We build industrial robots and sell them through system integrators, who add tools, fences and programs. Their customers weld car bodies and move heavy panels. Our current arms stop short of the far side of a large body, so those cells need a second robot or a floor track. We need a six-axis floor-standing robot arm that carries a full-size spot-welding gun or gripper over that distance.

It works two or three shifts behind a fence, among weld spatter, in halls up to 40 °C. It must hold its load with the power off. Integrators repair it where it stands, with the base left on its anchors, and they change the cable harness as a finished set. The controller and its 200 V servo drives stand in a separate cabinet.

This is a premium machine: accuracy and uptime come before price, though integrators do compare quotes. We machine castings and cut our own gears. We can't age-harden castings, and our deburring drum takes only small sheet pieces.

| Target or limit | Value |
|---|---|
| Yearly volume | 1,500 |
| Payload | 125 kg |
| Reach, base axis to wrist centre | 3.1 m |
| Mass without cabinet | 1,250 kg at most |
| Speeds, axes 1 to 6 | 130, 115, 125, 180, 180, 260 °/s |
| Load moments, axes 4, 5, 6 | 710, 710, 355 N m |
| Swing about the base | 330° at least |
| Swing of the elbow | 250° at least |
| Return to a taught point | within 0.1 mm |
| Tool face | ISO 9409-1-125, M10 threads |
| Existing floor plates | four M20 anchors, 456 × 470 mm |

**Design reasoning**

**What 125 kg at 3.1 m asks of the joints**

1. The payload weighs 1,226 N. The wrist's 710 N m puts its centre 710 / 1,226 = 0.58 m ahead of axis 5. With the arm stretched out and the payload at the tool face, the two together load the shoulder with an estimated 8.5 kN m, or 9.0 with the wrist's full moment. That figure drives the layout.

2. The links are 312 mm from base axis to shoulder, 1,060 to the elbow, then 280 up and 1,730 along to the wrist centre. The shoulder leans 76° forward, so the reach is 312 + 1,060 × sin 76° + √(1,730² + 280²) = 3,093 mm.

**Keeping weight off the shoulder**

3. The elbow has its own motor. A parallel link driven from the shoulder would take that motor off the arm, but a parallelogram folds flat before 180° and the brief wants 250°. The serial elbow swings 301°.

4. A spring balancer behind the turret helps the shoulder.
   - A counterweight giving the same 5.1 kN m on a 0.5 m lever would weigh 5,100 / (9.81 × 0.5) = 1,040 kg, which the mass limit rules out.
   - With no balancer, the 8.5 kN m would need nearly twice the shoulder drive.
   - Three nested coil springs of 18, 20 and 13 N/mm pull 9 kN with the arm upright and 21 kN at 76° forward. There the pull acts on a 0.241 m lever: 21 × 0.241 = 5.1 kN m.
   - Between those two poses the drive is left with an estimated 4.2 kN m at most, or 4.7 with the wrist's full moment.

5. The three wrist motors sit behind the elbow. At the wrist, some 30 kg of motors would cost the elbow 30 × 9.81 × 1.73 = 510 N m. Behind it they counterweigh the forearm. The price is three concentric shafts through the forearm and bevel gears in the wrist.

**Six drives from two motors**

6. Each axis has a bought cycloidal reducer whose built-in angular-contact bearings also carry the joint; on axis 5 a ball bearing on the far side helps. Axes 1 to 3 share a 30 N m motor and axes 4 to 6 an 8 N m motor. Both run to 4,000 rpm and give 2.5 times their rating at the peak.

| Axis | Overall ratio | Motor speed at rated axis speed | Rated torque | Load |
|---|---|---|---|---|
| 1 | 171 | 3,710 rpm | 4,000 N m | acceleration only |
| 2 | 201 | 3,850 rpm | 4,800 N m | 4,700 N m, estimated |
| 3 | 185 | 3,850 rpm | 4,400 N m | 2,860 N m from the payload, plus the forearm |
| 4 | 123 | 3,690 rpm | 780 N m | 710 N m, plus the hand when it is bent |
| 5 | 120 | 3,600 rpm | 760 N m | 710 N m, plus the hand |
| 6 | 83 | 3,610 rpm | 510 N m | 355 N m |

   The brakes sit on the motor shafts. At the shoulder, 60 N m × 201 = 12 kN m holds the arm even without its springs.

**Cables through a turning base**

7. The axis 1 motor stands beside the centre and drives a hollow reducer through a 21:101 gear pair. A steel pipe of 76.2 mm bore runs up the middle for the leads. An in-line motor would save the gears but push the cables outside, where they would have to wrap round the base. A loose turn in the base leaves 1.05 m of harness free, so 185° each way twists it about 180° per metre.

8. From the turret, one 46 mm sleeve loops past the shoulder and the elbow on the outside of the lower arm. It ends at a bracket on the forearm's left flank, because motors 3 to 6 are all on the forearm. The main power cores are 10 mm² for 32 A, and bear an estimated 38 A in the sleeve at 40 °C.

**Long shafts that must not whirl**

9. The wrist shafts are tubes of 63.5, 44.45 and 28.575 mm. The innermost turns at up to 2,470 rpm. Supported only at its ends, 1.68 m apart, it would whirl at about 1,700 rpm, taken as a pinned tube. A ball bearing at mid-length steadies each inner shaft in the next one out. The whole nest should then whirl at about 3,300 rpm, an estimate still to be tested.

10. The two inner shafts end in splined sockets, and the wrist's own shafts have tapered noses, so the wrist slides on blind. The centre gears are stepped in diameter, so each motor draws out past the gears behind its own.

**Castings and joints**

11. At 1,500 a year, sand castings suit the large links. They give closed, hollow sections that would take many welds in plate.
   - The base is grey iron. The turret, lower arm, wrist body and fork are ductile iron, which stands the shock of a stop.
   - The forearm is A356 aluminium. The same walls in iron would weigh 2.6 times as much, out at the elbow. The foundry brings it to T6, since we can't.
   - The lower arm stands on one side only, so both reducer seats face the same way and are cut in one holding.

12. Covers and motor housings are gravity die castings: they repeat, and need a good skin and little machining. Spur gears are hobbed from 16MnCr5 and case-hardened. Cable brackets are laser-cut sheet. The encoder cap, at 9,000 a year, earns an injection mould.

13. The main joints hold by friction.
   - Turret: nine M16 on a 312 mm circle pass 9 × 130 kN × 0.15 × 0.156 m = 27 kN m, against a 10 kN m peak.
   - Elbow case: sixteen M12 pass 16 × 45 kN × 0.15 × 0.143 m = 15 kN m, against 11. They go three diameters deep into the aluminium.

**Bought parts**

Mainly reducers, stators and rotors, brakes, bearings, seals, lapped mitre gears, bronze bushes, plugs, connectors, split glands and screws.

**Order of assembly**

1. Build the motors, wrist groups and forearm on the bench. Close the balancer under a press.
2. Fit the axis 1 reducer, with its gear and cable pipe, to the base. Lower the turret onto it and screw it down through wells in its floor.
3. Add the shoulder reducer, lower arm, balancer, forearm and wrist, with the main motors on the way, then the wrist motors.
4. Lay in the finished harness. Glands are split, hangers slotted and clamp liners open on one side. Close the connector panel last.
5. Grease with the outlet plugs open, since there is no vent. Then zero the axes against their marks.

For service the turret lifts off from above, and the base stays anchored.

**Check against the brief**

| Target | Verdict |
|---|---|
| 1,500 a year | processes chosen for it; capacity to be proved |
| 125 kg | to be tested: on estimated link masses the shoulder has about 2% in hand, and the elbow is near its rating too |
| Reach 3.1 m | 3,093 mm: met as rounded, 7 mm short of 3,100 |
| 1,250 kg | to be weighed; a comparable earlier robot weighs 1,115 kg |
| Speeds | open: no motor needs more than about 3,850 of its 4,000 rpm for its own axis, but 4,700 N m at 115°/s is 9.4 kW at the shoulder, which at 80% efficiency takes 12 kW from a 5.5 kW motor, whose 30 N m is for standstill. Each motor's torque at speed and its duty are to be worked out, then tested under full load |
| Wrist moments | met by drive 6: 510 N m rated. Axes 4 and 5, at 780 and 760, have only 70 and 50 N m left for the hand's own weight, so they are to be tested. The reducers' bearings are still to be confirmed with their maker |
| Base swing 330° | met as drawn: 370°; to be checked again with a hard stop, which brings it under 360° |
| Elbow swing 250° | met: 301°, which the controller narrows near the body and floor |
| Return within 0.1 mm | to be tested; missed if the load reverses on axis 1 |
| Tool face | met: 125 mm circle, ten M10, two 10 mm dowel holes |
| Floor plates | pattern met: four 24 mm holes at 456 × 470; the pull on the anchors is to be worked out |
| Holding with power off | met: 12 kN m at the shoulder against 9.0, 60 × 185 = 11 kN m at the elbow against some 4.4, and at least 16 × 83 = 1.3 kN m on each wrist axis against 0.71 and the hand |
| 40 °C and spatter | to be tested |
| Two or three shifts | not shown: the life of reducers, gears, bearings and sleeve is to be worked out |
| Repair in place | to be tried; the order of assembly allows it |
| Cost | not costed |

**Weak spots, and what must change before release**

- The axis 1 gears need 0.2 mm of play to bear errors in their centres. That gives 0.2 / 126 / 35.6 × 3,100 = 0.14 mm at the wrist when the load reverses. The reducer adds its own lost motion, and a usual arc minute of that is 0.9 mm out there, so tighter gears wouldn't cure it. Return to a point is measured from the same side each time, and fine work must approach that way too. Whether that is enough must be asked of the buyer; if not, axis 1 needs gears and a reducer without play.
- The shoulder drive has only about 2% in hand at its worst static load, and axes 4 and 5 have little more. This stays open until the sums are redone with weighed links and the motors' torque at speed; any axis that falls short needs a stronger motor.
- The wrist's mitre gears run at up to 6.1 m/s, above the usual 5 m/s for straight teeth. Spiral ones must replace them, which aren't in the model yet and may still be noisy.
- A safe end to axis 1's swing is missed. If the control fails, the arm can swing on into the fence or tear its power leads. A stop block and its dog must therefore be standard, bear a hit at full speed and payload, and leave at least 165° of swing each way. The model has only their threads: the block's on two pads at the rear of the base, and the dog's opposite, on the turret's front. On the turret's right side, the dog would meet the block within 90° one way. The payload alone, 3.09 + 0.58 = 3.67 m out, hits with 0.5 × 125 × (3.67 × 2.27)² = 4.3 kJ. If the stop crushes over 5° of swing, that takes 4.3 / 0.087 = 49 kN m, or 49 / 0.35 = 140 kN on a dog 0.35 m out, and its two M10 screws can't hold that. Still to be worked out are the length that crushes, and seats that carry the force of payload and arm into the turret and the base.
- Turning axis 4 or 5 also turns the shafts further on, which the controller must correct.
- The connector panel is too long for our drum and is brushed by hand, as are hole edges on sloped cast skin.

design.py (build123d, millimetres) builds the pieces and their assembly, and ends with product, the parts list, where each made piece names the folder of its shop programs. Its other words: bodies: what moves as one, the first standing still; joins: how the copies of a body hold; joints: a tree, each at 0 in the pose drawn; loops: pins that close a linkage; couples: gears, screws, belts and cables; springs: their two ends; cables: drawn only; order: each copy with the way it comes from, and how far; show: about six seconds of the product at work; stands: false if it is held, hung or bolted down; mounted: what a wall, door or bench holds; yearly: how many are made in a year; spec: the ratings, loads, sizes and flows of such a product; drives: what moves each axis; tools: tool points with their payload; tolerances: datums, sizes and fits that matter, by piece. Part 1 of 5:

FILE: design.py
"""Six-axis floor robot, 125 kg payload, 3.1 m reach.

Each link is drawn in its own frame: x forward, y to the robot's left, z up.
"""
import functools
import math
from typing import NamedTuple

from build123d import *


# ---------------------------------------------------------------- axes and pose
J2_X, J2_Z = 312, 685  # shoulder axis, from the J1 axis and the floor
ARM = 1060  # shoulder to elbow
OFFSET = 280  # elbow to the forearm's axis
FOREARM = 1730  # elbow to the wrist centre
HAND = 215  # wrist centre to the tool face
LEAN, RISE, BEND = 24, 12, 2  # lower arm back, forearm up, hand up

STOCK, CREST_STOCK = 3, 6  # machining stock on castings; on a drafted seat it is greatest at the parting, and 3.3 or more is left at the seat's edge
DRAFT = 2
LEAD_IN = 0.5
EDGE_BREAK = 0.3  # on the rims of milled faces; the solids keep them square
NOSE_SLOPE = math.tan(math.radians(15))  # of shaft ends that must find their coupling blind
GASKET = 0.5  # gasket paper under the covers that hold grease
HUB_PRESS, BEARING_PRESS = 0.03, 0.01  # the wrist's spur gears are pressed on over their keys; k5 journals
MITRE_PRESS, SHIM = 0.01, 0.5  # a mitre is drawn onto its key by an end screw, which clamps it against a shim of any thickness from 0.2 to 0.8
BACKLASH, MOTOR_BACKLASH = 0.04, 0.1  # taken off each wheel's teeth; a motor's mesh bears 0.27 of error in its centres, of which its spigot takes 0.05
PITCH = {3: 0.5, 4: 0.7, 5: 0.8, 6: 1, 8: 1.25, 10: 1.5, 12: 1.75, 16: 2, 20: 2.5, 33: 2}
CLEAR = {3: 3.4, 4: 4.5, 5: 5.5, 6: 6.6, 8: 9, 10: 11, 12: 13.5, 16: 17.5, 20: 22}


# ---------------------------------------------------------------- features
def facing(way, x=0, y=0, z=0):
    """The plane through a point that looks along "+x", "-y" and so on; its first axis is x, or y if it looks along x."""
    normal = Vector([float(way[0] + "1") * (a == way[1]) for a in "xyz"])
    return Plane((x, y, z), x_dir=(0, 1, 0) if way[1] == "x" else (1, 0, 0), z_dir=normal)


def polar(r, angle):
    return r * math.cos(math.radians(angle)), r * math.sin(math.radians(angle))


def on_rim(d, angle, z):
    """The plane that looks outward from a cylinder about z."""
    return Plane((*polar(d / 2, angle), z), x_dir=(0, 0, 1), z_dir=(*polar(1, angle), 0))


def circle_of(pcd, count, start=0):
    return [polar(pcd / 2, start + 360 * k / count) for k in range(count)]


def groups_of(pcd, groups, count, step, start=0):
    return [polar(pcd / 2, start + 360 * g / groups + step * (k - (count - 1) / 2)) for g in range(groups) for k in range(count)]


def corners(w, h):
    return [(w / 2, h / 2), (-w / 2, h / 2), (-w / 2, -h / 2), (w / 2, -h / 2)]


def turned(profile, at=Plane.XY):
    """The solid of revolution of the points (diameter, z) about the plane's normal."""
    outline = Wire.make_polygon([at.from_local_coords((d / 2, 0, z)) for d, z in profile])
    return Solid.revolve(Face(outline), 360, Axis(at.origin, at.z_dir))


def ring(bore, d, low, high, at=Plane.XY, edge=0.0):
    """A ring, or a disc if the bore is 0; edge chamfers its corners."""
    e = edge
    outer = [(d - 2 * e, low), (d, low + e), (d, high - e), (d - 2 * e, high)] if e else [(d, low), (d, high)]
    inner = [(bore + 2 * e, high), (bore, high - e), (bore, low + e), (bore + 2 * e, low)] if e and bore else [(bore, high), (bore, low)]
    return turned(outer + inner, at)


def cone(d, height, at, draft=DRAFT):
    """A round boss or pocket that narrows from d as it rises from the plane."""
    return turned([(0, 0), (d, 0), (d - 2 * height * math.tan(math.radians(draft)), height), (0, height)], at)


def outline(points, r, grow=0.0):
    """A closed wire through anticlockwise points with corners of radius r (or their own third number), grown outward."""
    edges, ends = [], []
    for a, b, c in zip([points[-1], *points], points, [*points[1:], points[0]]):
        p, u, v = Vector(b[:2]), (Vector(b[:2]) - Vector(a[:2])).normalized(), (Vector(c[:2]) - Vector(b[:2])).normalized()
        turn, radius = math.atan2(u.cross(v).Z, u.dot(v)), b[2] if len(b) > 2 else r
        side, n, m = math.copysign(1, turn), Vector(u.Y, -u.X), Vector(v.Y, -v.X)
        centre = p - u * radius * math.tan(abs(turn) / 2) - n * side * radius
        ends.append([centre + way * (side * radius + grow) for way in (n, (n + m).normalized(), m)])
    for this, following in zip(ends, [*ends[1:], ends[0]]):
        if (this[2] - this[0]).length > 1e-6:
            edges.append(Edge.make_three_point_arc(*this))
        if (this[2] - following[0]).length > 1e-6:
            edges.append(Edge.make_line(this[2], following[0]))
    return Wire(edges)


def prism(points, r, height, at=Plane.XY, draft=0.0, grow=0.0, edge=0.0):
    """An outline raised from the plane; draft narrows it as it rises, edge rounds its top."""
    foot, shrink = outline(points, r, grow), height * math.tan(math.radians(draft))
    if draft:
        solid = Solid.make_loft([foot, outline(points, r, grow - shrink).moved(Pos(0, 0, height))], ruled=True)
    else:
        solid = Solid.extrude(Face(foot), (0, 0, height))
    if edge:
        solid = solid.fillet(edge, solid.faces().sort_by(Axis.Z)[-1].edges())
    return solid.moved(at.location)


def parted(points, r, below, above, at, draft=DRAFT, edge=0.0):
    """An outline in the mould's parting, drafted to both sides of it."""
    flipped = Plane(at.origin, at.x_dir, -at.z_dir)
    return prism(points, r, above, at, draft, edge=edge).fuse(prism([(p[0], -p[1], *p[2:]) for p in points[::-1]], r, below, flipped, draft, edge=edge))


def pad(w, h, r, height, at, draft=DRAFT, edge=0.0):
    """A pad whose top, w by h, lies in the plane, and which widens as it goes down."""
    return prism(corners(w, h), r, height, at.offset(-height), draft, height * math.tan(math.radians(draft)), edge)


def section(x, u0, u1, v0, v1, n0, n1, waist):
    """An outline across X: u0 to u1 along the mould's parting, v0 to v1 across it at the waist. n: 2 an ellipse, 5 nearly square."""
    edges = []
    for u, v, n in ((u1, v1, n1), (u0, v1, n0), (u0, v0, n0), (u1, v0, n1)):
        k = (8 * 0.5 ** (1 / n) - 4) / 3
        lean = math.copysign(abs(v) * k * math.tan(math.radians(DRAFT)), u - waist)
        points = [(x, u, 0), (x, u - lean, v * k), (x, waist + (u - lean - waist) * k, v), (x, waist, v)]
        edges.append(Edge.make_bezier(*(points[::-1] if len(edges) % 2 else points)))
    return Wire(edges)


def even(rows, count):
    """Rows at even steps, on curves that pass through the given ones and never overshoot them."""
    steps = [math.hypot(b[0] - a[0], max(abs(q - p) for p, q in zip(a[1:5], b[1:5]))) for a, b in zip(rows, rows[1:])]
    rates = [[(q - p) / h for p, q in zip(a, b)] for a, b, h in zip(rows, rows[1:], steps)]
    slopes = [rates[0], *([2 * p * q / (p + q) if p * q > 0 else 0 for p, q in zip(a, b)] for a, b in zip(rates, rates[1:])), rates[-1]]
    out = []
    for i in range(count):
        s, k = i * sum(steps) / (count - 1), 0
        while k < len(steps) - 1 and s > steps[k]:
            s, k = s - steps[k], k + 1
        t, h = s / steps[k], steps[k]
        out.append([(1 + 2 * t) * (1 - t) ** 2 * a + t * (1 - t) ** 2 * h * p + t * t * (3 - 2 * t) * b + t * t * (t - 1) * h * q for a, b, p, q in zip(rows[k], rows[k + 1], slopes[k], slopes[k + 1])])
    return out


def body(rows, at, wall=0.0, count=30):
    """A smooth solid through rows of section(); with a wall, the room inside it."""
    rows = even(rows, count)
    near = [(rows[max(k - 1, 0)], rows[min(k + 1, count - 1)]) for k in range(count)]
    inset = lambda a, b, i: wall * min(math.hypot(1, (b[i] - a[i]) / (b[0] - a[0])), 2) * (1 if i % 2 else -1)
    return Solid.make_loft([at * section(r[0], *(r[i] + inset(a, b, i) for i in range(1, 5)), *r[5:]) for r, (a, b) in zip(rows, near)])


def thread(male, d, pitch, start, end):
    return {"male": male, "d": d, "pitch": pitch, "from": list(start), "to": list(end)}


class Holes(NamedTuple):
    """Like holes from a face. kind: "drill", "tap" (d is the thread) or "ream"; sink: a counterbore's diameter and depth."""
    at: Plane
    points: list
    d: float
    depth: float
    kind: str = "drill"
    sink: tuple = ()
    above: float = 0  # metal that stands over the face at these holes

    @property
    def core(self):
        return {"tap": round(self.d - PITCH.get(self.d, 0) + 0.01, 1), "ream": round(self.d - 0.2, 1) if self.d <= 13 else round(self.d) - 0.5}.get(self.kind, self.d)

    @property
    def drilled(self):
        return self.depth + {"tap": 3 * PITCH.get(self.d, 0), "ream": 2}.get(self.kind, 0)

    def planes(self, lift=0):
        return [Plane(self.at.from_local_coords((u, v, lift)), self.at.x_dir, self.at.z_dir) for u, v in self.points]

    def solids(self):
        mouth = [(self.sink[0], self.above), (self.sink[0], -self.sink[1]), (self.d, -self.sink[1])] if self.sink else [(self.d, self.above)]
        floor = [(self.core, -self.depth), (self.core, -self.drilled)] if self.kind != "drill" else []
        return [turned([(0, self.above), *mouth, (self.d, -self.depth), *floor, (0, -self.drilled)], at) for at in self.planes()]

    def threads(self):
        return [thread(False, self.d, PITCH[self.d], at.origin, at.offset(-self.depth).origin) for at in self.planes()]

    def heads(self, place):
        """Where the screws through these holes bear."""
        return [place * at.location for at in self.planes(-self.sink[1] if self.sink else 0)]


def witness(at):
    """A spot that stands opposite its fellow, or a zero mark's line, on the other side of a joint when that axis is at zero."""
    return Holes(at, [(0, 0)], 3, 3, above=1)


class Seat(NamedTuple):
    """A face, machined to the diameter "face", and stepped bores (diameter, depth) under it or under its spigot (diameter, height)."""
    at: Plane
    face: float
    steps: tuple = ()
    above: float = STOCK + 1
    fits: tuple = (0,)  # the steps that take a spigot, bearing or seal, and so a lead-in
    spigot: tuple = ()
    groove: tuple = ()  # diameter, height over the face, width: for a circlip in a bore or an O-ring on the spigot
    island: float = 0  # a boss of this diameter stays standing

    def solids(self):
        top = self.spigot[1] if self.spigot else 0
        profile, z = [(self.island, top + self.above), (self.face, top + self.above), (self.face, 0)], top
        if self.spigot:
            profile += [(self.spigot[0], 0), (self.spigot[0], top - LEAD_IN), (self.spigot[0] - 2 * LEAD_IN, top)]
        for k, (d, depth) in enumerate(self.steps):
            profile += [(d + 2 * LEAD_IN, z), (d, z - LEAD_IN), (d, top - depth)] if k in self.fits else [(d, z), (d, top - depth)]
            z = top - depth
        solids = [turned([*profile, (self.island, z)], self.at)]
        if self.groove:
            d, low, width = self.groove
            solids.append(ring(*((d, self.spigot[0] + 2) if self.spigot else (0, d)), low, low + width, self.at))
        return solids


class Flat(NamedTuple):
    """A rectangle that is milled down to its plane."""
    at: Plane
    w: float
    h: float
    above: float = STOCK + 1

    def solids(self):
        return [prism(corners(self.w, self.h), 9.525, self.above, self.at)]


class Key(NamedTuple):
    """A DIN 6885 key on the +x side of a shaft of diameter d, from low to high along z."""
    d: float
    width: float
    low: float
    high: float

    @property
    def sizes(self):
        """Height, depth in the shaft, depth in the hub."""
        return {5: (5, 3, 2.3), 6: (6, 3.5, 2.8), 8: (7, 4, 3.3), 12: (8, 5, 3.3), 16: (10, 6, 4.3)}[self.width]

    @property
    def at(self):
        return facing("+x", self.d / 2 - self.sizes[1], 0, (self.low + self.high) / 2)

    def solids(self, less=0):
        """The seat in the shaft; a little less is the key itself."""
        return [prism(corners(self.width - less, self.high - self.low - less), (self.width - less) / 2, self.sizes[0], self.at)]

    def keyway(self, low, high):
        return Solid.make_box(self.d / 2 + self.sizes[2], self.width, high - low, Plane((0, -self.width / 2, low)))


class Round(NamedTuple):
    """A turned piece along z from start: steps of (diameter, z where it ends), with chamfered corners, and grooves (diameter, z, width)."""
    outside: tuple
    inside: tuple = ()
    start: float = 0
    grooves: tuple = ()
    bore_grooves: tuple = ()
    noses: tuple = (0, 0)  # the lengths of the tapers at its start and at its end
    funnel: float = 0  # the length of the taper that leads into its smallest bore
    ramps: tuple = ()  # tapers that lead a land into a lip seal: the z where its step ends, and the length

    def chain(self, side):
        steps, points, z = self.outside if side > 0 else self.inside or ((0, self.outside[-1][1]),), [], self.start
        for k, (d, end) in enumerate(steps):
            below, above = [min(LEAD_IN, max(side * (d - steps[j][0]) / 4, 0)) * bool(d) if 0 <= j < len(steps) else LEAD_IN * bool(d) for j in (k - 1, k + 1)]
            funnel = self.funnel * (side < 0 and d == min(steps)[0])
            points += [(d + 2 * NOSE_SLOPE * funnel, z), (d, z + funnel)] if funnel else [(d - 2 * side * below, z)] * bool(below) + [(d, z + below)]
            ramp = dict(self.ramps).get(end, 0) * (side > 0)
            points += [(d, end - ramp), (d - 2 * NOSE_SLOPE * ramp, end)] if ramp else [(d, end - above)] + [(d - 2 * side * above, end)] * bool(above)
            z = end
        if side > 0 and self.noses[0]:
            points[:2] = [(steps[0][0] - 2 * NOSE_SLOPE * self.noses[0], self.start), (steps[0][0], self.start + self.noses[0])]
        if side > 0 and self.noses[1]:
            points[-2:] = [(steps[-1][0], z - self.noses[1]), (steps[-1][0] - 2 * NOSE_SLOPE * self.noses[1], z)]
        return points

    def solid(self):
        cuts = [ring(d, d + 12, z, z + w) for d, z, w in self.grooves] + [ring(0, d, z, z + w) for d, z, w in self.bore_grooves]
        whole = turned(self.chain(1) + self.chain(-1)[::-1])
        return whole.cut(*cuts) if cuts else whole


def gap_angle(module, teeth, r, backlash):
    """Half the angle, in degrees, of the gap between two 20 degree involute teeth at the radius r."""
    pitch_r, involute = module * teeth / 2, lambda a: math.tan(a) - a
    base = pitch_r * math.cos(math.radians(20))
    return math.degrees((math.pi * module / 4 + backlash / 2) / pitch_r - involute(math.radians(20)) + involute(math.acos(min(base / r, 1))))


class Teeth(NamedTuple):
    """Spur teeth from low to high along z, with a tooth on +x."""
    module: float
    count: int
    low: float
    high: float
    backlash: float = BACKLASH

    @property
    def tip(self):
        return self.module * (self.count + 2)

    def solids(self):
        m, pitch_r = self.module, self.module * self.count / 2
        flank = [(r, gap_angle(m, self.count, r, self.backlash)) for r in (pitch_r - m * (0.55 if self.count < 30 else 0.85), pitch_r, pitch_r + 1.2 * m)]
        root = [flank[0], (pitch_r - 1.1 * m, 0.78 * flank[0][1]) if self.count < 30 else (pitch_r - 1.17 * m, 0.72 * flank[0][1]), (pitch_r - 1.25 * m, 0)]
        side = lambda points, way: [polar(r, way * a) for r, a in points]
        edges = [Edge.make_three_point_arc(*side(flank, way)) for way in (1, -1)]
        edges += [Edge.make_spline([Vector(p) for p in side(root, 1) + side(root, -1)[1::-1]]), Edge.make_line(side(flank, 1)[2], side(flank, -1)[2])]
        gap = Solid.extrude(Face(Wire(edges)), (0, 0, self.high - self.low))
        return [gap.moved(Pos(0, 0, self.low) * Rot(0, 0, (k + 0.5) * 360 / self.count)) for k in range(self.count)]

    @property
    def hub_bore(self):
        """The bore of a hub that slides on these teeth as a spline."""
        return math.ceil(2 * self.module * (self.count - 1)) / 2

    def hub_outline(self):
        """What the broach takes out of that hub."""
        m, half = self.module, 180 / self.count
        flank = [(r, half - gap_angle(m, self.count, r, 0)) for r in (m * (self.count / 2 + up) for up in (-0.55, 0, 0.55, 1.15))]
        return [polar(r, 2 * half * k + side * a) for k in range(self.count) for side in (-1, 1) for r, a in flank[::-side]]


class Mitre(NamedTuple):
    """Straight bevel teeth for a right angle, with the apex at the origin, the body along +z and a tooth on +x."""
    module: float
    count: int
    face: float
    front: float  # the floor of the dish inside the teeth
    backlash: float = BACKLASH

    @property
    def toe(self):
        return 1 - self.face * math.sqrt(2) / (self.module * self.count)

    def point(self, up, across=0.0, scale=1.0):
        """A point on the back cone's tangent plane, "up" over the pitch cone; scale slides it toward the apex."""
        r = self.module * self.count / 2
        return Vector(r + up / math.sqrt(2), across, r - up / math.sqrt(2)) * scale

    def gap(self):
        """One side of a gap from root to tip, as (up, across): the involute of the back cone over a round root."""
        m, teeth = self.module, self.count * math.sqrt(2)
        flank = [polar(r, gap_angle(m, teeth, r, self.backlash)) for r in [m * (teeth / 2 + k) for k in (-0.4, 0, 0.4, 0.8, 1.25)]]
        flank = [(u - m * teeth / 2, v) for u, v in flank]
        return [(-1.4 * m, 0), (-1.33 * m, 0.64 * flank[0][1] - 0.1 * m), (-1.0 * m, flank[0][1] - 0.13 * m), *flank]

    def blank(self):
        """Dish, face cone and back cone, as (diameter, z)."""
        m = self.module
        toe = self.point(m, 0, self.toe)
        return [(2 * p.X, p.Z) for p in (toe + Vector(-1, 0, 1) * (self.front - toe.Z), toe, self.point(m), self.point(-1.7 * m))]

    def solids(self):
        side = self.gap()
        sections = [Wire.make_polygon([self.point(u, v, scale) for u, v in side + [(u, -v) for u, v in side[:0:-1]]]) for scale in (self.toe - 0.08, 1.03)]
        gap = Solid.make_loft(sections, ruled=True)
        return [gap.moved(Rot(0, 0, (k + 0.5) * 360 / self.count)) for k in range(self.count)]


def meshed(turn, teeth, toward, mate, back):
    """The angle of a wheel whose mate, turned by "turn", touches it; each sees the contact at its own angle."""
    return back - (0.5 - (toward - turn) * teeth / 360) % 1 * 360 / mate


def cut(*solids):
    add(list(solids), mode=Mode.SUBTRACT, clean=False)


def machine(*features):
    """Cuts seats, flats, holes, key seats and teeth, given singly or by name in dicts, out of the part that is being built."""
    for group in features:
        for feature in group.values() if isinstance(group, dict) else [group]:
            cut(*feature.solids())


def largest(shape):
    return max(shape.solids(), key=lambda solid: solid.volume)


ALONG_Z = Plane((0, 0, 0), x_dir=(0, 0, 1), z_dir=(0, 1, 0))  # rows rise in z, u is x, the mould parts at y = 0
ALONG_ARM = Plane((0, 0, 0), x_dir=(0, 0, 1), z_dir=(-1, 0, 0))  # rows rise in z, u is y, the mould parts at x = 0
ALONG_X = Plane((0, 0, 0), x_dir=(1, 0, 0), z_dir=(0, -1, 0))  # rows run in x, u is z, v is to the right, the mould parts at y = 0


# ---------------------------------------------------------------- standard parts
SCREW_HEAD = {3: (5.5, 2.5), 4: (7, 3), 5: (8.5, 4), 6: (10, 5), 8: (13, 6), 10: (16, 8), 12: (18, 10), 16: (24, 14)}
BEARINGS = {"6010": (50, 80, 16), "6014": (70, 110, 20), "6202": (15, 35, 11), "6204": (20, 47, 14), "6205": (25, 52, 15), "6206": (30, 62, 16), "6207": (35, 72, 17), "6304": (20, 52, 15),
            "6706": (30, 37, 4), "6709": (45, 55, 6), "6803": (17, 26, 5), "6807": (35, 47, 7), "6818": (90, 115, 13), "6824": (120, 150, 16), "6904": (20, 37, 9), "6910": (50, 72, 12)}
WASHERS = {8: (8.4, 16, 1.6), 12: (13, 24, 2.5)}  # ISO 7089, hardened to 300 HV
# Circlips as fitted: inside, outside, thickness
BORE_CLIPS = {52: (45.2, 55, 2), 54: (47, 57, 2)}
CIRCLIPS = {15: (14.3, 18.7, 1), 17: (16.2, 20.8, 1), 18: (17, 21.8, 1.2), 25: (23.9, 29.9, 1.2), 30: (28.6, 35.6, 1.5), 35: (33, 40.8, 1.5), 40: (37.5, 46.3, 1.75), 120: (117, 128, 2), **BORE_CLIPS}
CORD, CORD_GROOVE, CORD_DEPTH = 2.5, 3.15, 2  # O-rings on faces and spigots: squeezed by about a fifth
WAVE_GAP, WAVES = 2, 4  # the room for a wave spring behind a bearing
FLUSH_PLUG = (10, 1, 8)  # DIN 906: thread, pitch, length
DOWEL_PRESS, DIAMOND_PLAY = 0.02, 0.05  # a diamond pin's head has this much play across its lands, and so takes up 0.15 of error each way along the radius
PIN_COLLAR = 2  # a diamond pin in a casting has a collar, this thick and this much larger, which the joint shuts into a counterbore


@functools.cache
def make_screw(d, length):
    head, key = SCREW_HEAD[d]
    with BuildPart() as screw:
        add(turned([(0, -length), (d, -length), (d, 0), (head, 0), (head, d), (0, d)]))
        with BuildSketch(Plane.XY.offset(d)):
            RegularPolygon(key / 2, 6, major_radius=False)
        extrude(amount=-0.55 * d, mode=Mode.SUBTRACT)
    return screw.part


@functools.cache
def make_ring(bore, d, width, edge=0.0):
    """Washers, spacers, bushes and magnets."""
    with BuildPart() as part:
        add(ring(bore, d, 0, width, edge=edge))
    return part.part


def clip_groove(d, face, side):
    """The groove of a circlip that bears on the face at this z from above (1) or below (-1)."""
    inside, outside, width = CIRCLIPS[d]
    width += 0.15 if width == 2 else 0.1
    return outside if d in BORE_CLIPS else inside, face - width * (side < 0), width


@functools.cache
def make_circlip(d):
    inside, outside, width = CIRCLIPS[d]
    with BuildPart() as part:
        add(ring(inside, outside, 0, width))
        Box(outside, 0.12 * d, 3 * width, align=(Align.MAX, Align.CENTER, Align.CENTER), mode=Mode.SUBTRACT)
    return part.part


@functools.cache
def make_spring_washer(size):
    """A wave spring with a gap, for a bearing's outer ring, drawn 0.2 into each of the faces that it presses apart: about 90 N on a 6204 and 120 N on a 6206."""
    d = BEARINGS[size][1] - 0.5
    width, t = 0.07 * d, round(d / 80, 1)
    rise = lambda angle: WAVE_GAP / 2 + (WAVE_GAP + 0.4 - t) / 2 * math.sin(math.radians(WAVES * angle))
    with BuildPart() as part:
        for angle in (2.5, *(7.5 * k for k in range(1, 48)), 357.5):
            with BuildSketch(Plane((*polar((d - width) / 2, angle), rise(angle)), x_dir=(*polar(1, angle), 0), z_dir=(*polar(1, angle - 90), 0))):
                Rectangle(width, t)
        loft()
    return part.part


@functools.cache
def make_inner_ring(size):
    bore, d, width = BEARINGS[size]
    with BuildPart() as part:
        add(ring(bore, bore + 0.3 * (d - bore), 0, width, edge=0.4))
        add(ring(bore + 0.2 * (d - bore), d - 0.3 * (d - bore) - 0.1, 0.2 * width, 0.8 * width))  # the row of balls
    return part.part


@functools.cache
def make_outer_ring(size):
    bore, d, width = BEARINGS[size]
    lip = d - 0.42 * (d - bore)
    with BuildPart() as part:
        add(ring(d - 0.3 * (d - bore), d, 0, width, edge=0.4))
        add([ring(lip, d - 2, low, high) for low, high in ((0.4, 0.2 * width - 0.05), (0.8 * width + 0.05, width - 0.4))])
    return part.part


@functools.cache
def make_lip_seal(bore, d, width):
    """Its back lies at z = 0, and it opens toward +z, where the grease is. Its rubber coat stands 0.2 over the bore."""
    with BuildPart() as seal:
        add(turned([(bore + 3, 0), (d - 1, 0), (d + 0.2, 0.5), (d + 0.2, width - 0.5), (d - 1, width), (d - 4, width), (d - 4, 2), (bore + 6, 2), (bore + 4, width - 1), (bore + 2, width - 1), (bore, width - 3)]))
    return seal.part


def make_sealing_cap(d, width):
    """A rubber-coated cup, closed at the top; its coat stands 0.5 over the bore."""
    with BuildPart() as cap:
        add(ring(0, d + 0.5, 0, width, edge=0.3))
        add(ring(0, d - 2, 0, width - 1), mode=Mode.SUBTRACT)
    return cap.part


def make_flush_plug():
    d, _, length = FLUSH_PLUG
    with BuildPart() as plug:
        add(ring(0, d, -length, 0, edge=LEAD_IN))
        with BuildSketch():
            RegularPolygon(d / 4, 6, major_radius=False)
        extrude(amount=-length / 2, mode=Mode.SUBTRACT)
    return plug.part


def collar_seat(d):
    return d + PIN_COLLAR + 1, PIN_COLLAR


def make_diamond_pin(d, length, collar):
    """Its shank, under z = 0, is pressed in. Its head is relieved along x, and bears on two lands."""
    land, waist, root = d / 6, 0.8 * d, -0.1 * collar
    shank = [(d + DOWEL_PRESS, -PIN_COLLAR), (d + PIN_COLLAR, root)] if collar else [(d + DOWEL_PRESS, root)]
    side = [(land / 2, -d / 2), (waist / 2, 0), (land / 2, d / 2)]
    with BuildPart() as pin:
        add(Round((*shank, (d - DIAMOND_PLAY, length / 2)), (), -length / 2).solid())
        with BuildSketch(Plane.XY.offset(root)):
            Circle(d)
            Polygon(*side, *((-x, -y) for x, y in side), align=None, mode=Mode.SUBTRACT)
        extrude(amount=length, mode=Mode.SUBTRACT)
    return pin.part


def make_spring_pin(d, length):
    """A slotted pin as fitted, with its slot on +x; free, it is 0.5 larger."""
    with BuildPart() as pin:
        add(ring(0.6 * d, d + DOWEL_PRESS, -length / 2, length / 2, edge=LEAD_IN))
        Box(d, 0.1 * d, 2 * length, align=(Align.MIN, Align.CENTER, Align.CENTER), mode=Mode.SUBTRACT)
    return pin.part


@functools.cache
def make_o_ring(bore, cord):
    with BuildPart() as seal:
        Torus((bore + cord) / 2, cord / 2)
    return seal.part


@functools.cache
def make_key(key):
    with BuildPart() as part:
        add(key.solids(less=0.02))
    return part.part


@functools.cache
def make_plug(d, rise, reach, thread):
    """A keyed, right-angled round plug: it screws on along -z, and its lead leaves along +x."""
    with BuildPart() as plug:
        add(turned([(0, -8), (thread, -8), (thread, 0), (1.2 * d, 0), (1.2 * d, 0.3 * rise), (d, 0.3 * rise), (d, 0.42 * rise), (1.1 * d, 0.42 * rise), (1.1 * d, 0.55 * rise), (d, 0.55 * rise), (d, rise + 0.4 * d), (0.8 * d, rise + 0.52 * d), (0, rise + 0.52 * d)]))
        add(turned([(0, 0), (0.8 * d, 0), (0.8 * d, 0.55 * reach), (0.92 * d, 0.55 * reach), (0.92 * d, 0.8 * reach), (0.55 * d, reach), (0, reach)], facing("+x", z=rise)))
    return plug.part


# ---------------------------------------------------------------- servo motors: flange face at z = 0, shaft toward -z, plugs toward -y
class Motor(NamedTuple):
    size: float  # across the flats
    flat: float
    notch: float
    pcd: float
    bolt: int
    spigot: float
    flange: float
    front: float  # where the stator begins
    rear: float  # where it ends
    shield: float  # the end shield's back
    pilot: float
    tie: int
    tie_at: tuple
    tie_length: float
    front_bearing: str
    rear_bearing: str
    seal: tuple
    brake: float
    brake_screw: int
    rotor: float
    shaft: float  # the keyed end
    reach: float
    key: tuple  # width, length
    end_screw: int

    @property
    def outline(self):
        quarter = [(self.size / 2, self.flat / 2, 5), (self.notch, self.notch, 12), (self.flat / 2, self.size / 2, 5)]
        return [(*tuple(Vector(x, y).rotate(Axis.Z, a))[:2], r) for a in (0, 90, 180, 270) for x, y, r in quarter]

    @property
    def journal(self):
        return BEARINGS[self.front_bearing][0]

    @property
    def brake_face(self):
        return BEARING_AT + BEARINGS[self.front_bearing][2]

    @property
    def rear_bearing_at(self):
        return self.rear - BEARINGS[self.rear_bearing][2]

    @property
    def shaft_key(self):
        return Key(self.shaft, self.key[0], -SHOULDER - 7 - self.key[1], -SHOULDER - 7)

    @property
    def hub(self):
        """The bore of the brake disc."""
        return self.journal + 5

    @property
    def brake_key(self):
        return Key(self.hub, 8, self.brake_face + 6, self.brake_face + BRAKE_LENGTH - 2)

    @property
    def o_ring(self):
        return math.floor(self.spigot - 2 * CORD_DEPTH), CORD

    def bolts(self, at, depth, kind, above=0):
        return Holes(at, circle_of(self.pcd, 4, 45), self.bolt if kind == "tap" else CLEAR[self.bolt], depth, kind, above=above)

    def ties(self, z, depth, kind="drill", **words):
        return Holes(facing("+z", z=z), circle_of(2 * self.tie_at[0], 4, self.tie_at[1]), self.tie if kind == "tap" else CLEAR[self.tie], depth, kind, **words)

    def brake_screws(self, z, depth, kind):
        return Holes(facing("+z", z=z), circle_of(self.brake - 14, 3, 90), self.brake_screw if kind == "tap" else CLEAR[self.brake_screw], depth, kind)


MAIN = Motor(180, 100, 61, 200, 12, 114.3, 16, 55, 217, 227, 150, 8, (91, 61), 190, "6207", "6206", (35, 55, 8), 134, 6, 102, 28, 90, (8, 63), 10)
WRIST = Motor(130, 72, 44, 145, 8, 110, 12, 47, 145, 153, 108, 5, (64, 62), 120, "6205", "6204", (25, 42, 7), 96, 5, 72, 22, 82, (6, 56), 8)
# The front bearing locates the rotor both ways: its inner ring is pressed on between a shoulder and a circlip, and the brake's body holds its outer ring in the housing
SPIGOT, SHOULDER, BEARING_AT, BRAKE_LENGTH = 8, 14, 10, 30
PILOT_PLAY, TIE_SINK = 0.1, 5
DRAIN, DRAIN_Z, SUMP_Z = 6.5, 5.5, 2  # grease that passes the shaft seal gathers in a sump ahead of bearing and brake, and leaves by the drain
ROTOR_PRESS = 0.06  # on a ground seat
ENCODER_BOSS, ENCODER_D, ENCODER_PCD, BOARD = 8, 56, 47, 1.6
MAGNET, MAGNET_GAP = (0, 8, 3), 2.5  # board to magnet; the chip stands 1.2 into it
# A brass holder keeps the magnet 8.5 off the steel shaft, which would short its poles; the chip sees about 45 mT, and needs 35 to 70
HOLDER_RISE, HOLDER_STEM = 11.5, 8
MAGNET_HOLDER = Round(((HOLDER_STEM + 0.04, 0), (12, HOLDER_RISE)), ((0, HOLDER_RISE - MAGNET[2]), (MAGNET[1] + 0.1, HOLDER_RISE)), -HOLDER_STEM)
HOLDER_Z = ENCODER_BOSS - MAGNET_GAP - HOLDER_RISE  # the shaft's end, from the end shield's back
CAP_SIZE, CAP_HEIGHT, CAP_WALL, CAP_EARS, CAP_EAR = 84, 36, 2.5, 47, 3
CAP_BOLTS, CAP_RIB, CAP_RIBS, CAP_RIB_HEIGHT = circle_of(2 * CAP_EARS, 4, 45), 2, 11.5, 21  # each screw stands between two ribs
CAP_FOAM, CAP_REBATE = 2, 1.3  # the ears bear on the end shield, and the rim squeezes its foam gasket by a third
GUARD_AT, GUARD_SCREWS = -66, 66
BRAKE_PLUG_Z, POWER_PLUG_BACK = 36, 28
LIFTING_BOSS, LIFTING_EYE = 24, Holes(on_rim(MAIN.pcd - 14, 45, MAIN.rear - 22), [(0, 0)], 8, 12, "tap")  # in one corner of a main motor


def housing_features(m):
    bearing = BEARINGS[m.front_bearing]
    sump = bearing[1] - 8
    front = dict(flange_face=Seat(facing("-z"), m.size * 1.45, ((m.seal[1], m.seal[2]), (m.seal[1] - 6, SPIGOT + BEARING_AT)), spigot=(m.spigot - PILOT_PLAY, SPIGOT), groove=(m.o_ring[0], 2, CORD_GROOVE)))
    back = dict(stator_face=Seat(facing("+z", z=m.front), m.size * 1.2, ((m.brake + 4, m.front + 3 - m.brake_face), (bearing[1], m.front + 3 - BEARING_AT), (sump, m.front + 3 - SUMP_Z)), fits=(1,), spigot=(m.pilot - PILOT_PLAY, 3)))
    holes = dict(flange_bolts=m.bolts(facing("+z", z=m.flange), m.flange + 1, "drill"), tie_screws=m.ties(m.front, m.tie_length - (m.shield - TIE_SINK - m.front) + 2, "tap"))
    in_jig = dict(brake_socket=Holes(facing("-y", y=-m.size / 2, z=BRAKE_PLUG_Z), [(0, 0)], 12, (m.size - m.brake) / 2 - 5, "tap", above=1), brake_screws=m.brake_screws(m.brake_face, 12, "tap"),
                  drain=Holes(facing("-y", y=-m.size / 2, z=DRAIN_Z), [(0, 0)], DRAIN, (m.size - sump) / 2 + 1, above=1))
    return front, back, holes, in_jig


@functools.cache
def housing_outside(m):
    with BuildPart() as part:
        add(prism(corners(m.size, m.size), m.size / 12, m.flange + STOCK, Plane.XY.offset(-STOCK), 1, grow=0.2))
        add(prism(m.outline, 5, m.front + STOCK - m.flange + 1, Plane.XY.offset(m.flange - 1), 1, grow=-0.3))
        add(cone(m.pilot + 2 * STOCK, 4, facing("+z", z=m.front + STOCK - 1)))
        add(cone(m.spigot + 2 * STOCK, SPIGOT, facing("-z", z=-STOCK)))
    return part.part


def housing_core(m):
    bearing = BEARINGS[m.front_bearing][1] - 2 * STOCK
    return turned([(0, -SPIGOT - STOCK), (m.seal[1] - 12, -SPIGOT - STOCK), (m.seal[1] - 10, BEARING_AT + 2), (bearing - 1, BEARING_AT + 2), (bearing, m.brake_face + 2), (m.brake - 2, m.brake_face + 2), (m.brake, m.front + 2 * STOCK), (0, m.front + 2 * STOCK)])


def make_motor_housing(m):
    with BuildPart() as part:
        add(housing_outside(m))
        cut(housing_core(m))
        machine(*housing_features(m))
    return part.part


def make_main_housing():
    return make_motor_housing(MAIN)


def make_wrist_housing():
    return make_motor_housing(WRIST)


def shield_features(m):
    bearing = BEARINGS[m.rear_bearing]
    back = m.shield + ENCODER_BOSS
    inner = dict(stator_face=Seat(facing("-z", z=m.rear), m.size * 1.2, above=10, spigot=(m.pilot - PILOT_PLAY, 3), island=bearing[1] + 18),
                 bearing_seat=Seat(facing("-z", z=m.rear_bearing_at), bearing[1] + 24, ((bearing[1], bearing[2] + WAVE_GAP), (20, back - m.rear_bearing_at))))
    outer = dict(board_seat=Seat(facing("+z", z=back), ENCODER_D + 8, ((38, 5),), fits=()), tie_screws=m.ties(m.shield, m.shield - m.rear + 1, sink=(SCREW_HEAD[m.tie][0] + 1.5, TIE_SINK)),
                 board_screws=Holes(facing("+z", z=back), circle_of(ENCODER_PCD, 2), 3, 7, "tap"), cap_screws=Holes(facing("+z", z=m.shield), CAP_BOLTS, 4, 6.5, "tap"))
    if m is MAIN:
        outer["guard_screws"] = Holes(facing("+z", y=GUARD_AT, z=m.shield), circle_of(GUARD_SCREWS, 2), 4, 6.8, "tap")
    return inner, outer


@functools.cache
def shield_outside(m):
    bearing = BEARINGS[m.rear_bearing]
    with BuildPart() as part:
        add(prism(m.outline, 5, m.shield - m.rear + STOCK, Plane.XY.offset(m.rear - STOCK), DRAFT, grow=0.2))
        add(cone(m.pilot + 2 * STOCK, 3, facing("-z", z=m.rear - STOCK)))
        add(cone(bearing[1] + 17.6, bearing[2], facing("-z", z=m.rear - STOCK)))
        add(cone(ENCODER_D + 1, ENCODER_BOSS + 2, facing("+z", z=m.shield)))
    return part.part


def shield_core(m):
    bearing = BEARINGS[m.rear_bearing]
    return cone(bearing[1] - 2 * STOCK, bearing[2] + 1, facing("+z", z=m.rear_bearing_at - STOCK))


def make_end_shield(m):
    with BuildPart() as part:
        add(shield_outside(m))
        cut(shield_core(m))
        machine(*shield_features(m))
    return part.part


def make_main_shield():
    return make_end_shield(MAIN)


def make_wrist_shield():
    return make_end_shield(WRIST)


def shaft_round(m):
    tail, end = BEARINGS[m.rear_bearing][0], m.shield + HOLDER_Z
    return Round(((m.shaft - 0.01, -SHOULDER), (m.journal + BEARING_PRESS, m.brake_face), (m.hub + 2.5, m.brake_face + 4), (m.hub - 0.08, stack_of(m)[0]), (m.journal + 3 + ROTOR_PRESS, m.rear_bearing_at), (tail, m.rear + 1), (16, end)),
                 ((0, end - HOLDER_STEM - 1), (HOLDER_STEM, end)), -m.reach, (clip_groove(m.journal, BEARING_AT, -1), clip_groove(m.hub, m.brake_face + BRAKE_LENGTH, 1)))


def shaft_thread(m):
    return Holes(facing("-z", z=-m.reach), [(0, 0)], m.end_screw, 2.2 * m.end_screw, "tap")


def make_motor_shaft(m):
    with BuildPart() as part:
        add(shaft_round(m).solid())
        machine(m.shaft_key, m.brake_key, shaft_thread(m))
    return part.part


def make_main_shaft():
    return make_motor_shaft(MAIN)


def make_wrist_shaft():
    return make_motor_shaft(WRIST)


def make_magnet_holder():
    with BuildPart() as part:
        add(MAGNET_HOLDER.solid())
    return part.part


def power_socket(m):
    return Holes(facing("-y", y=-m.size / 2 - 6, z=m.rear - POWER_PLUG_BACK), [(0, 0)], 20 if m is MAIN else 16, 9, "tap")


def stack_of(m):
    """Where the laminations begin and end."""
    return m.brake_face + BRAKE_LENGTH + 18, m.rear_bearing_at - 10


def make_stator(m):
    """Laminations and windings in their frame, as bought."""
    low, high = stack_of(m)
    with BuildPart() as part:
        add(prism(m.outline, 5, m.rear - m.front, Plane.XY.offset(m.front)))
        add(pad(m.size / 4, m.size / 4, 4, 8, power_socket(m).at, 0))
        if m is MAIN:
            add(pad(LIFTING_BOSS, LIFTING_BOSS, LIFTING_BOSS / 2, 14, LIFTING_EYE.at, 0))
            machine(LIFTING_EYE._replace(kind="drill"))
        cut(ring(0, m.pilot, m.front, low), ring(0, m.pilot, high, m.rear))
        add(ring(m.rotor + 6, m.pilot - 6, low - 10, high + 8, edge=3))  # end windings
        cut(ring(0, m.rotor + 2, m.front, m.rear))
        machine(m.ties(m.rear, m.rear - m.front), power_socket(m)._replace(kind="drill"))
    return part.part


def make_rotor(m):
    with BuildPart() as part:
        add(ring(m.journal + 3, m.rotor, *stack_of(m), edge=1))
    return part.part


def make_brake(m):
    z = m.brake_face
    with BuildPart() as part:
        add(ring(BEARINGS[m.front_bearing][1] - 8, m.brake, z, z + BRAKE_LENGTH, edge=0.6))
        cut(ring(0, m.brake - 26, z + 19.7, z + 24.3))
        machine(m.brake_screws(z + BRAKE_LENGTH, BRAKE_LENGTH, "drill"))
    return part.part


def make_brake_disc(m):
    z = m.brake_face
    with BuildPart() as part:
        add(ring(m.hub, BEARINGS[m.front_bearing][1] - 9, z + 4, z + BRAKE_LENGTH, edge=0.5))
        add(ring(m.hub + 3, m.brake - 27, z + 20, z + 24))
        cut(m.brake_key.keyway(z, z + BRAKE_LENGTH))
    return part.part


CAP_OUTLINE = circle_of(CAP_SIZE / math.cos(math.radians(22.5)), 8, 22.5)
CAP_NOTCH, PLUG_HEIGHT = 20, 14
SHUT_OFF = 4  # degrees of lean where the mould's halves shut on each other, round the notch and the rebate


def cap_notch(low=0.0, play=0.0):
    """The outline of the notch for the socket, from a height upward."""
    top = CAP_NOTCH / 2 - play
    foot = top + (CAP_NOTCH - low) * math.tan(math.radians(SHUT_OFF))
    return [(-foot, low, 0), (foot, low, 0), (top, CAP_NOTCH - play), (-top, CAP_NOTCH - play)]


def cap_outside():
    with BuildPart() as part:
        add(prism(CAP_OUTLINE, 8, CAP_HEIGHT - 12, draft=DRAFT, edge=2))
        add(prism(CAP_OUTLINE, 8, 13, Plane.XY.offset(CAP_HEIGHT - 13), 12, grow=-3.2, edge=2))
        with PolarLocations(CAP_EARS - 2, 4, 45):
            add(prism(corners(14, CAP_RIBS + CAP_RIB + 1), 2, CAP_EAR, draft=DRAFT))
            add([prism(corners(12, CAP_RIB), 0.9, CAP_RIB_HEIGHT, facing("+z", y=y), 0.6) for y in (-CAP_RIBS / 2, CAP_RIBS / 2)])
    return part.part


def cap_core():
    with BuildPart() as part:
        add(prism(cap_notch(), 3, 8, facing("-y", y=4.5 - CAP_SIZE / 2)))
        add(prism(CAP_OUTLINE, 8, CAP_HEIGHT, draft=SHUT_OFF, grow=1.5), mode=Mode.INTERSECT)
        add(prism(CAP_OUTLINE, 8, CAP_HEIGHT - 12 - CAP_WALL, draft=DRAFT, grow=-CAP_WALL, edge=CAP_WALL / 2))
        add(prism(CAP_OUTLINE, 10.5, 13, Plane.XY.offset(CAP_HEIGHT - 13 - CAP_WALL), 12, grow=-3 - CAP_WALL, edge=CAP_WALL / 2))
        add(prism(CAP_OUTLINE, 8, CAP_REBATE, draft=SHUT_OFF, grow=0.3))
        add([cone(4.6, CAP_EAR, facing("+z", x, y), 1) for x, y in CAP_BOLTS])
    return part.part


def make_encoder_cap():
    with BuildPart() as part:
        add(cap_outside())
        cut(cap_core())
    return part.part


def make_encoder_plug():
    """Socket and plug: the socket's flanges sit either side of the notch in the cap, and are bedded in sealant"""
    wall = -CAP_SIZE / 2
    with BuildPart() as part:
        add([prism([(-w / 2, CAP_REBATE), (w / 2, CAP_REBATE), (w / 2, h), (-w / 2, h)], 3.2, depth, facing("-y", y=y)) for w, h, y, depth in ((26, 20.5, wall + 6, 2.4), (28, 24, wall - 0.3, 3))])
        add(prism(cap_notch(CAP_REBATE, 0.1), 3.2, 5, facing("-y", y=wall + 4)))
        add(turned([(0, 0), (18, 0), (18, 5), (24, 5), (24, 17), (20, 17), (20, 30), (23, 30), (23, 42), (12, 52), (0, 52)], facing("-y", y=wall - 3, z=PLUG_HEIGHT)))
    return part.part


def make_encoder_board():
    with BuildPart() as part:
        Cylinder(ENCODER_D / 2, BOARD, align=(Align.CENTER, Align.CENTER, Align.MIN))
        with Locations(*circle_of(ENCODER_PCD, 2)):
            Hole(1.6)
    return part.part


class Hat(NamedTuple):
    """A strip bent to a hat: feet on z = 0, crown across x, a screw through each foot."""
    t: float
    inside: float
    height: float
    span: float
    length: float
    screws: float
    hole: float

    def solid(self):
        t, a, b, h = self.t, self.inside / 2, self.span / 2, self.height
        half = [(a, 0, 2 * t), (b, 0, 0), (b, t, 0), (a + t, t, t), (a + t, h + t, 2 * t)]
        points = [*half, *((-x, z, r) for x, z, r in half[::-1]), (-a, h, t), (a, h, t)]
        return prism(points, 0, self.length, facing("-y", y=self.length / 2))

    @property
    def holes(self):
        return Holes(facing("+z", z=self.t), circle_of(self.screws, 2), self.hole, self.t)


GUARD = Hat(2.28, 42, 30, 78, 18, GUARD_SCREWS, 4.5)


def make_plug_guard():
    with BuildPart() as part:
        add(GUARD.solid())
        machine(GUARD.holes)
    return part.part


# ---------------------------------------------------------------- cycloidal reducers: the case's mounting face at z = 0, its spigot toward -z
class Reducer(NamedTuple):
    case: tuple  # (diameter, z where it ends), from start
    start: float
    race: float  # where case and output meet, in the built-in angular-contact bearings
    output: tuple
    output_start: float
    bore: float
    case_holes: Holes
    output_holes: tuple
    face_seals: tuple  # O-rings in the output's faces: bore, z, and the way that the face looks
    cord: float = 3
    drillings: tuple = ()  # grease ports, marks and other small holes in the case
    recess: tuple = ()  # diameter and depth, round the hub of the gear on its input

    @property
    def race_row(self):
        return (self.start + self.case[-1][1]) / 2

    @property
    def seal_at(self):
        return self.start + 2 + 0.65 * self.cord

    @property
    def seal(self):
        return round(self.case[0][0] - 1.6 * self.cord), self.cord

def make_case(r):
    lip = [(d + 0.1, end - 1) for d, end in r.output[:1] if r is J4_REDUCER]
    with BuildPart() as part:
        add(Round(r.case, (*lip, (r.race + 0.1, r.case[-1][1])), r.start, ((r.seal[0], r.start + 2, 1.3 * r.cord),)).solid())
        cut(ring(0, r.race + 8.1, r.race_row - 8.05, r.race_row + 8.05))
        machine(r.case_holes, *(holes._replace(kind="drill") for holes in r.drillings))
        if r is J5_REDUCER:
            cut(ring(J5_FLANGE_SEAL, J5_FLANGE_SEAL + 2 * CORD_GROOVE, 0, CORD_DEPTH))
        if r is J6_REDUCER:
            add(prism(corners(J6_FLATS, J6_FLATS), 5, 100, Plane.XY.offset(-20)), mode=Mode.INTERSECT)
    return part.part


def make_output(r):
    with BuildPart() as part:
        add(Round(r.output, ((r.bore, r.output[-1][1]),), r.output_start).solid())
        add(ring(r.race - 2, r.race + 8, r.race_row - 8, r.race_row + 8))
        cut(ring(0, r.bore + 6, r.race_row - 5.05, r.race_row + 5.05))
        cut(*(ring(bore, bore + 2 * CORD_GROOVE, z - side * CORD_DEPTH, z) for bore, z, side in r.face_seals))
        machine(*(holes._replace(kind="drill") for holes in r.output_holes))
        if r.recess:
            cut(ring(0, r.recess[0], r.output_start, r.output_start + r.recess[1]))
        if r is J4_REDUCER:
            cut(*(ring(0, J4_INPUT_SEAL[1], -20, J4_INPUT_SEAL[2], at) for at in J4_INPUT_SEALS))
    return part.part


def end_thread(shape, d):
    """For the screw that holds a mitre on the start of a shaft."""
    return Holes(facing("-z", z=shape.start), [(0, 0)], d, 2 * d + 1, "tap")


def make_input(r, shape, key=None, seat=None, end=None):
    """The input comes with its key, with a seat for one and a thread in its end, or else with a keyway for the motor's."""
    with BuildPart() as part:
        add(shape.solid())
        add(ring(r.bore - 1, r.bore + 5.9, r.race_row - 5, r.race_row + 5))
        if key:
            add(key.solids(less=0.02))
        elif seat:
            machine(seat, end._replace(kind="drill"))
        else:
            cut(MAIN.shaft_key.keyway(shape.start, shape.inside[0][1]))
    return part.part


# J1: hollow, case on the base, output under the turret
BASE_TOP, DISC_Z = 231, 299
J1_RATIO = 35.6
J1_BOLTS = circle_of(418, 18, 8)
# The three groups lie clear of the turret's cheek, web and motor. Nine M16 at 130 kN pass 27 kN m by friction, over two and a half times J1's peak.
J1_OUTPUT_BOLTS, PIPE_BOLTS = groups_of(312, 3, 3, 11.25, 84.5), circle_of(156, 6, 30)
J1_FLANGE, J1_OUTPUT, J1_UNDER = 43, DISC_Z + 6 - BASE_TOP, -41
J1_DOWEL = [polar(156, 30)]  # it lines the turret's holes up with the output's threads
J1_INLET = Holes(on_rim(452, 98, 21), [(0, 0)], 12, 20, "tap", (20, 1))  # grease rises from here through the reducer to the outlet over the gears
J1_REDUCER = Reducer(((366, 0), (452, J1_FLANGE), (380, 61)), -35, 336, ((336, 62), (350, J1_OUTPUT)), J1_UNDER, 120.1, Holes(facing("+z", z=J1_FLANGE), J1_BOLTS, CLEAR[12], J1_FLANGE),
                     (Holes(facing("+z", z=J1_OUTPUT), J1_OUTPUT_BOLTS, 16, 33, "tap"), Holes(facing("-z", z=J1_UNDER), PIPE_BOLTS, 8, 16, "tap"), Holes(facing("+z", z=J1_OUTPUT), J1_DOWEL, 12, 20)),
                     ((270, J1_OUTPUT, 1), (130, J1_UNDER, -1)), drillings=(J1_INLET, Holes(J1_INLET.at, [(0, 0)], 6, 60)))
J1_GEAR_Z, J1_GEAR_WIDTH, J1_HUB, J1_BEARING_Z = 368, 25, 27, 397
J1_KEY = Key(120, 16, J1_GEAR_Z - BASE_TOP + 1, J1_GEAR_Z - BASE_TOP + J1_GEAR_WIDTH - 1)
J1_INPUT = Round(((120, J1_GEAR_Z - BASE_TOP - 12), (134, J1_GEAR_Z - BASE_TOP), (120, J1_BEARING_Z + 16 - BASE_TOP)), ((94, J1_BEARING_Z + 16 - BASE_TOP),), -25, (clip_groove(120, J1_GEAR_Z + J1_HUB - BASE_TOP, 1),))

# J2: case on the turret's cheek, output on the lower arm
CHEEK, J2_MOTOR_Y, J2_OUTPUT = 81, 0, 89
J2_RATIO = 201
J2_BOLTS, J2_OUTPUT_BOLTS, J2_FLANGE = circle_of(338, 18, 10), circle_of(210, 12, 15), 25
J2_REDUCER = Reducer(((300, 0), (376, 15), (366, J2_FLANGE), (300, 70)), -19, 270, ((270, J2_OUTPUT),), -25, 50.1, Holes(facing("+z", z=J2_FLANGE), J2_BOLTS, CLEAR[12], J2_FLANGE),
                     (Holes(facing("+z", z=J2_OUTPUT), J2_OUTPUT_BOLTS, 16, 28, "tap"),), ((170, J2_OUTPUT, 1),))
J2_INPUT = Round(((50, 75),), ((MAIN.shaft, J2_MOTOR_Y + MAIN.reach + 2 - CHEEK), (0, 75)), J2_MOTOR_Y + SHOULDER + 2 - CHEEK)

# J3: case on the forearm, output on the lower arm
ELBOW_FACE, J3_MOTOR_Y, J3_OUTPUT = 112, 14, 76
J3_RATIO = 185
J3_BOLTS, J3_OUTPUT_BOLTS, J3_FLANGE = circle_of(286, 16, 11.25), circle_of(164, 10, 18), 24
J3_DOWEL = [polar(143, 90)]  # the spigot centres the case, and one diamond pin clocks it
J3_REDUCER = Reducer(((256, 0), (324, 17), (312, J3_FLANGE), (256, 58)), -18, 224, ((224, J3_OUTPUT),), -24, 50.1, Holes(facing("+z", z=J3_FLANGE), J3_BOLTS, CLEAR[12], J3_FLANGE),
                     (Holes(facing("+z", z=J3_OUTPUT), J3_OUTPUT_BOLTS, 16, 28, "tap"),), ((130, J3_OUTPUT, 1),), drillings=(Holes(facing("+z", z=J3_FLANGE), J3_DOWEL, 12, J3_FLANGE),))
J3_INPUT = Round(((50, 62),), ((MAIN.shaft, J3_MOTOR_Y + MAIN.reach + 2 - ELBOW_FACE), (0, 62)), J3_MOTOR_Y + SHOULDER + 2 - ELBOW_FACE)

# J4: hollow, case on the forearm's nose, output on the wrist body
NOSE, J4_OUTPUT, J4_FLANGE = 1400, 62, 17
J4_RATIO = 41
J4_BOLTS, J4_OUTPUT_BOLTS = circle_of(215, 24), groups_of(160, 3, 9, 11.25)
J4_RING, J4_BACK, J4_FRONT = 196, -24, 55
J4_PIN_HOLES = circle_of(215, 6, 37.5)  # between the screws
J4_DOWEL = J4_PIN_HOLES[:1]  # the spigot centres the case, and one diamond pin clocks it
# It is a grease room of its own, with a lip seal at each end of its input, an inlet on its left side and an outlet on top
J4_PORTS = tuple(Holes(on_rim(J4_RING, angle, 42), [(0, 0)], FLUSH_PLUG[0], 10) for angle in (-22.5, 97.5))
J4_INPUT_SEAL, J4_INPUT_SEALS = (64, 80, 8), (facing("+z", z=J4_BACK), facing("-z", z=J4_FRONT))
J4_REDUCER = Reducer(((180, 0), (234, J4_FLANGE), (J4_RING, J4_OUTPUT - 2)), -20, 178, ((160, -2), (178, J4_OUTPUT), (130, J4_OUTPUT + 5)), J4_BACK, 64.1, Holes(facing("+z", z=J4_FLANGE), J4_BOLTS, CLEAR[8], J4_FLANGE),
                     (Holes(facing("+z", z=J4_OUTPUT), J4_OUTPUT_BOLTS, 8, 18, "tap"),), ((135, J4_OUTPUT, 1),), 2, (*J4_PORTS, Holes(facing("+z", z=J4_FLANGE), J4_PIN_HOLES, 6, J4_FLANGE)))
J4_KEY = Key(56, 8, -62, -30)
J4_INPUT = Round(((56, -28), (64, J4_FRONT)), ((47, J4_FRONT),), -70, noses=(8, 0))

# J5: case on the fork's ring, output on the wrist body; z points to the right
FORK_RING, BODY_SIDE, J5_FLANGE, J5_BACK = 97, 57, 11, 33
J5_RATIO = 53
J5_BOLTS, J5_OUTPUT_BOLTS = circle_of(180, 12, 15), groups_of(102, 1, 12, 22.5)
DOME_ANGLES = (34, 122, -122, -34)
DOME_SCREWS = [polar(104, angle) for angle in DOME_ANGLES]
DOME_THREADS = Holes(facing("+z", z=J5_FLANGE), DOME_SCREWS, 5, 10, "tap")
J5_FLANGE_SEAL = 195  # the case screws stand in grease, so an O-ring lies outside them
J5_REDUCER = Reducer(((156, 0), (223, J5_FLANGE), (156, 29)), -33, 132, ((84, BODY_SIDE - FORK_RING), (132, J5_BACK)), BODY_SIDE - FORK_RING - 6, 34.1, Holes(facing("+z", z=J5_FLANGE), J5_BOLTS, CLEAR[8], J5_FLANGE),
                     (Holes(facing("+z", z=J5_BACK), J5_OUTPUT_BOLTS, CLEAR[8], J5_BACK + FORK_RING - BODY_SIDE),), ((114, BODY_SIDE - FORK_RING, -1),), 2, (DOME_THREADS,), (44, 6))
LARGE_FRONT, LARGE_SEAT = 33, 55
LARGE_BACK = LARGE_SEAT - SHIM
LARGE_BEVEL = Mitre(2.5, 30, 11, LARGE_FRONT)
J5_KEY = Key(25, 8, LARGE_FRONT + 3 - FORK_RING, LARGE_SEAT - 1 - FORK_RING)
J5_INPUT = Round(((25, LARGE_SEAT - FORK_RING), (34, 25)), (), LARGE_FRONT + 1 - FORK_RING)

# J6: case on the fork's face, output under the tool flange
FORK_FACE, J6_FLANGE, J6_OUTPUT, J6_RING, J6_FRONT, J6_FLATS, CROSS = 150, 12, 36, 160, 43, 184, 110
J6_RATIO = 57  # so the mitres, keys and bearings before it carry 11 N m rated and 28 N m at the peak, at up to 2,470 rpm
J6_MARK_ANGLE = 162
J6_PORT = Holes(on_rim(J6_RING, 180, 33), [(0, 0)], FLUSH_PLUG[0], 17)
J6_DRILLINGS = (J6_PORT, Holes(facing("+z", z=J6_FLANGE), [(-86, -28), (-25, -86), (25, -86)], 5, J6_FLANGE), witness(on_rim(J6_RING, J6_MARK_ANGLE, J6_FRONT - 4)))
J6_BOLTS, TOOL_SCREWS = groups_of(181, 4, 4, 11, 45), circle_of(72, 3, 49)
# The pilot centres the tool flange, and three spring pins between its screws carry J6's torque without play
DRIVE_PIN, DRIVE_PINS = (10, 20), circle_of(100, 3, 109)
J6_REDUCER = Reducer(((150, 0), (199, J6_FLANGE), (J6_RING, J6_FRONT)), -7, 128, ((128, J6_OUTPUT), (40, J6_OUTPUT + 4)), -6, 22.1, Holes(facing("+z", z=J6_FLANGE), J6_BOLTS, CLEAR[8], J6_FLANGE),
                     (Holes(facing("+z", z=J6_OUTPUT), TOOL_SCREWS, 12, 22, "tap"), Holes(facing("+z", z=J6_OUTPUT), DRIVE_PINS, DRIVE_PIN[0], 10)), ((45, J6_OUTPUT, 1),), 2, J6_DRILLINGS, (32, 6))
SMALL_FRONT, SMALL_SEAT = 20.5, 38
SMALL_BACK = SMALL_SEAT - SHIM
SMALL_BEVEL = Mitre(2.5, 18, 9, SMALL_FRONT)  # flank pressure 740 MPa rated and 1,180 at the peak; the rim over the keyway is 1.15 tooth depths at the toe
SMALL_KEY = Key(15, 5, SMALL_FRONT + 2.5, SMALL_SEAT - 1)
J6_APEX = CROSS - FORK_FACE
J6_KEY = Key(15, 5, J6_APEX + SMALL_KEY.low, J6_APEX + SMALL_KEY.high)
J6_INPUT = Round(((15, J6_APEX + SMALL_SEAT), (22, J6_OUTPUT)), (), J6_APEX + SMALL_FRONT + 1)
INPUT_THREADS = {5: end_thread(J5_INPUT, 8), 6: end_thread(J6_INPUT, 5)}


# ---------------------------------------------------------------- base
BASE_PARTING, BASE_WALL, FOOT = 14, 12, 28
FLOOR_BOLTS, JACK_SCREWS = corners(456, 470), [(255, -180), (255, 180), *corners(400, 560)]
BASE_ROWS = [(z, -a, a, -b, b, n, n, 0) for z, a, b, n in ((BASE_PARTING, 272, 298, 4), (60, 266, 288, 3.5), (130, 256, 267, 2.7), (212, 242, 242, 2.05), (BASE_TOP + STOCK, 230, 230, 2))]
FOOT_POCKETS = [Plane((*polar(338, a), FOOT), x_dir=(*polar(1, a), 0)) for a in (42, 138, 222, 318)]
SIDE_FACE, SIDE_Z, SIDE_SCREWS, BATTERY_WALL = -305, 85, corners(220, 119), -267.4
REAR_FACE, REAR_Z, REAR_HALF, REAR_TOP = -482, 90, 246, 224
DUCT, DUCT_TOP = [(-350, -180), (-105, -180), (-105, 180), (-350, 180)], 190
PANEL_SCREWS, EARTH_AT = [*corners(448, 116), (0, 58), (0, -58)], (95, -112)
CELL_POCKET, SIDE_SEAL, SIDE_FOAM, SIDE_REBATE = (190, 96), (208, 114), 5, 3.3  # the foam lies in a rebate, and is squeezed by a third
BATTERY_TOP, J1_MARK_X = 168, -12
FOOT_OUTLINE = [(162, 306, 14), (162, 96, 14), (262, 96, 14), (284, 146, 40), (284, 288, 8), (266, 306, 8)]  # it runs out into the skirt, and its corner is cut off
FEET = [[(sx * x, sy * y, r) for x, y, r in FOOT_OUTLINE][::sx * sy] for sx, sy in ((1, 1), (-1, 1), (-1, -1), (1, -1))]
STOP_PADS = [facing("+z", -400, y, BASE_TOP) for y in (-160, 160)]  # for J1's stop block, which a dog on the front of the turret's rim meets
BASE_FEET = {f"foot_{k}": Flat(facing("-z", x, y), 140, 228) for k, (x, y) in enumerate(corners(446, 402), 1)}
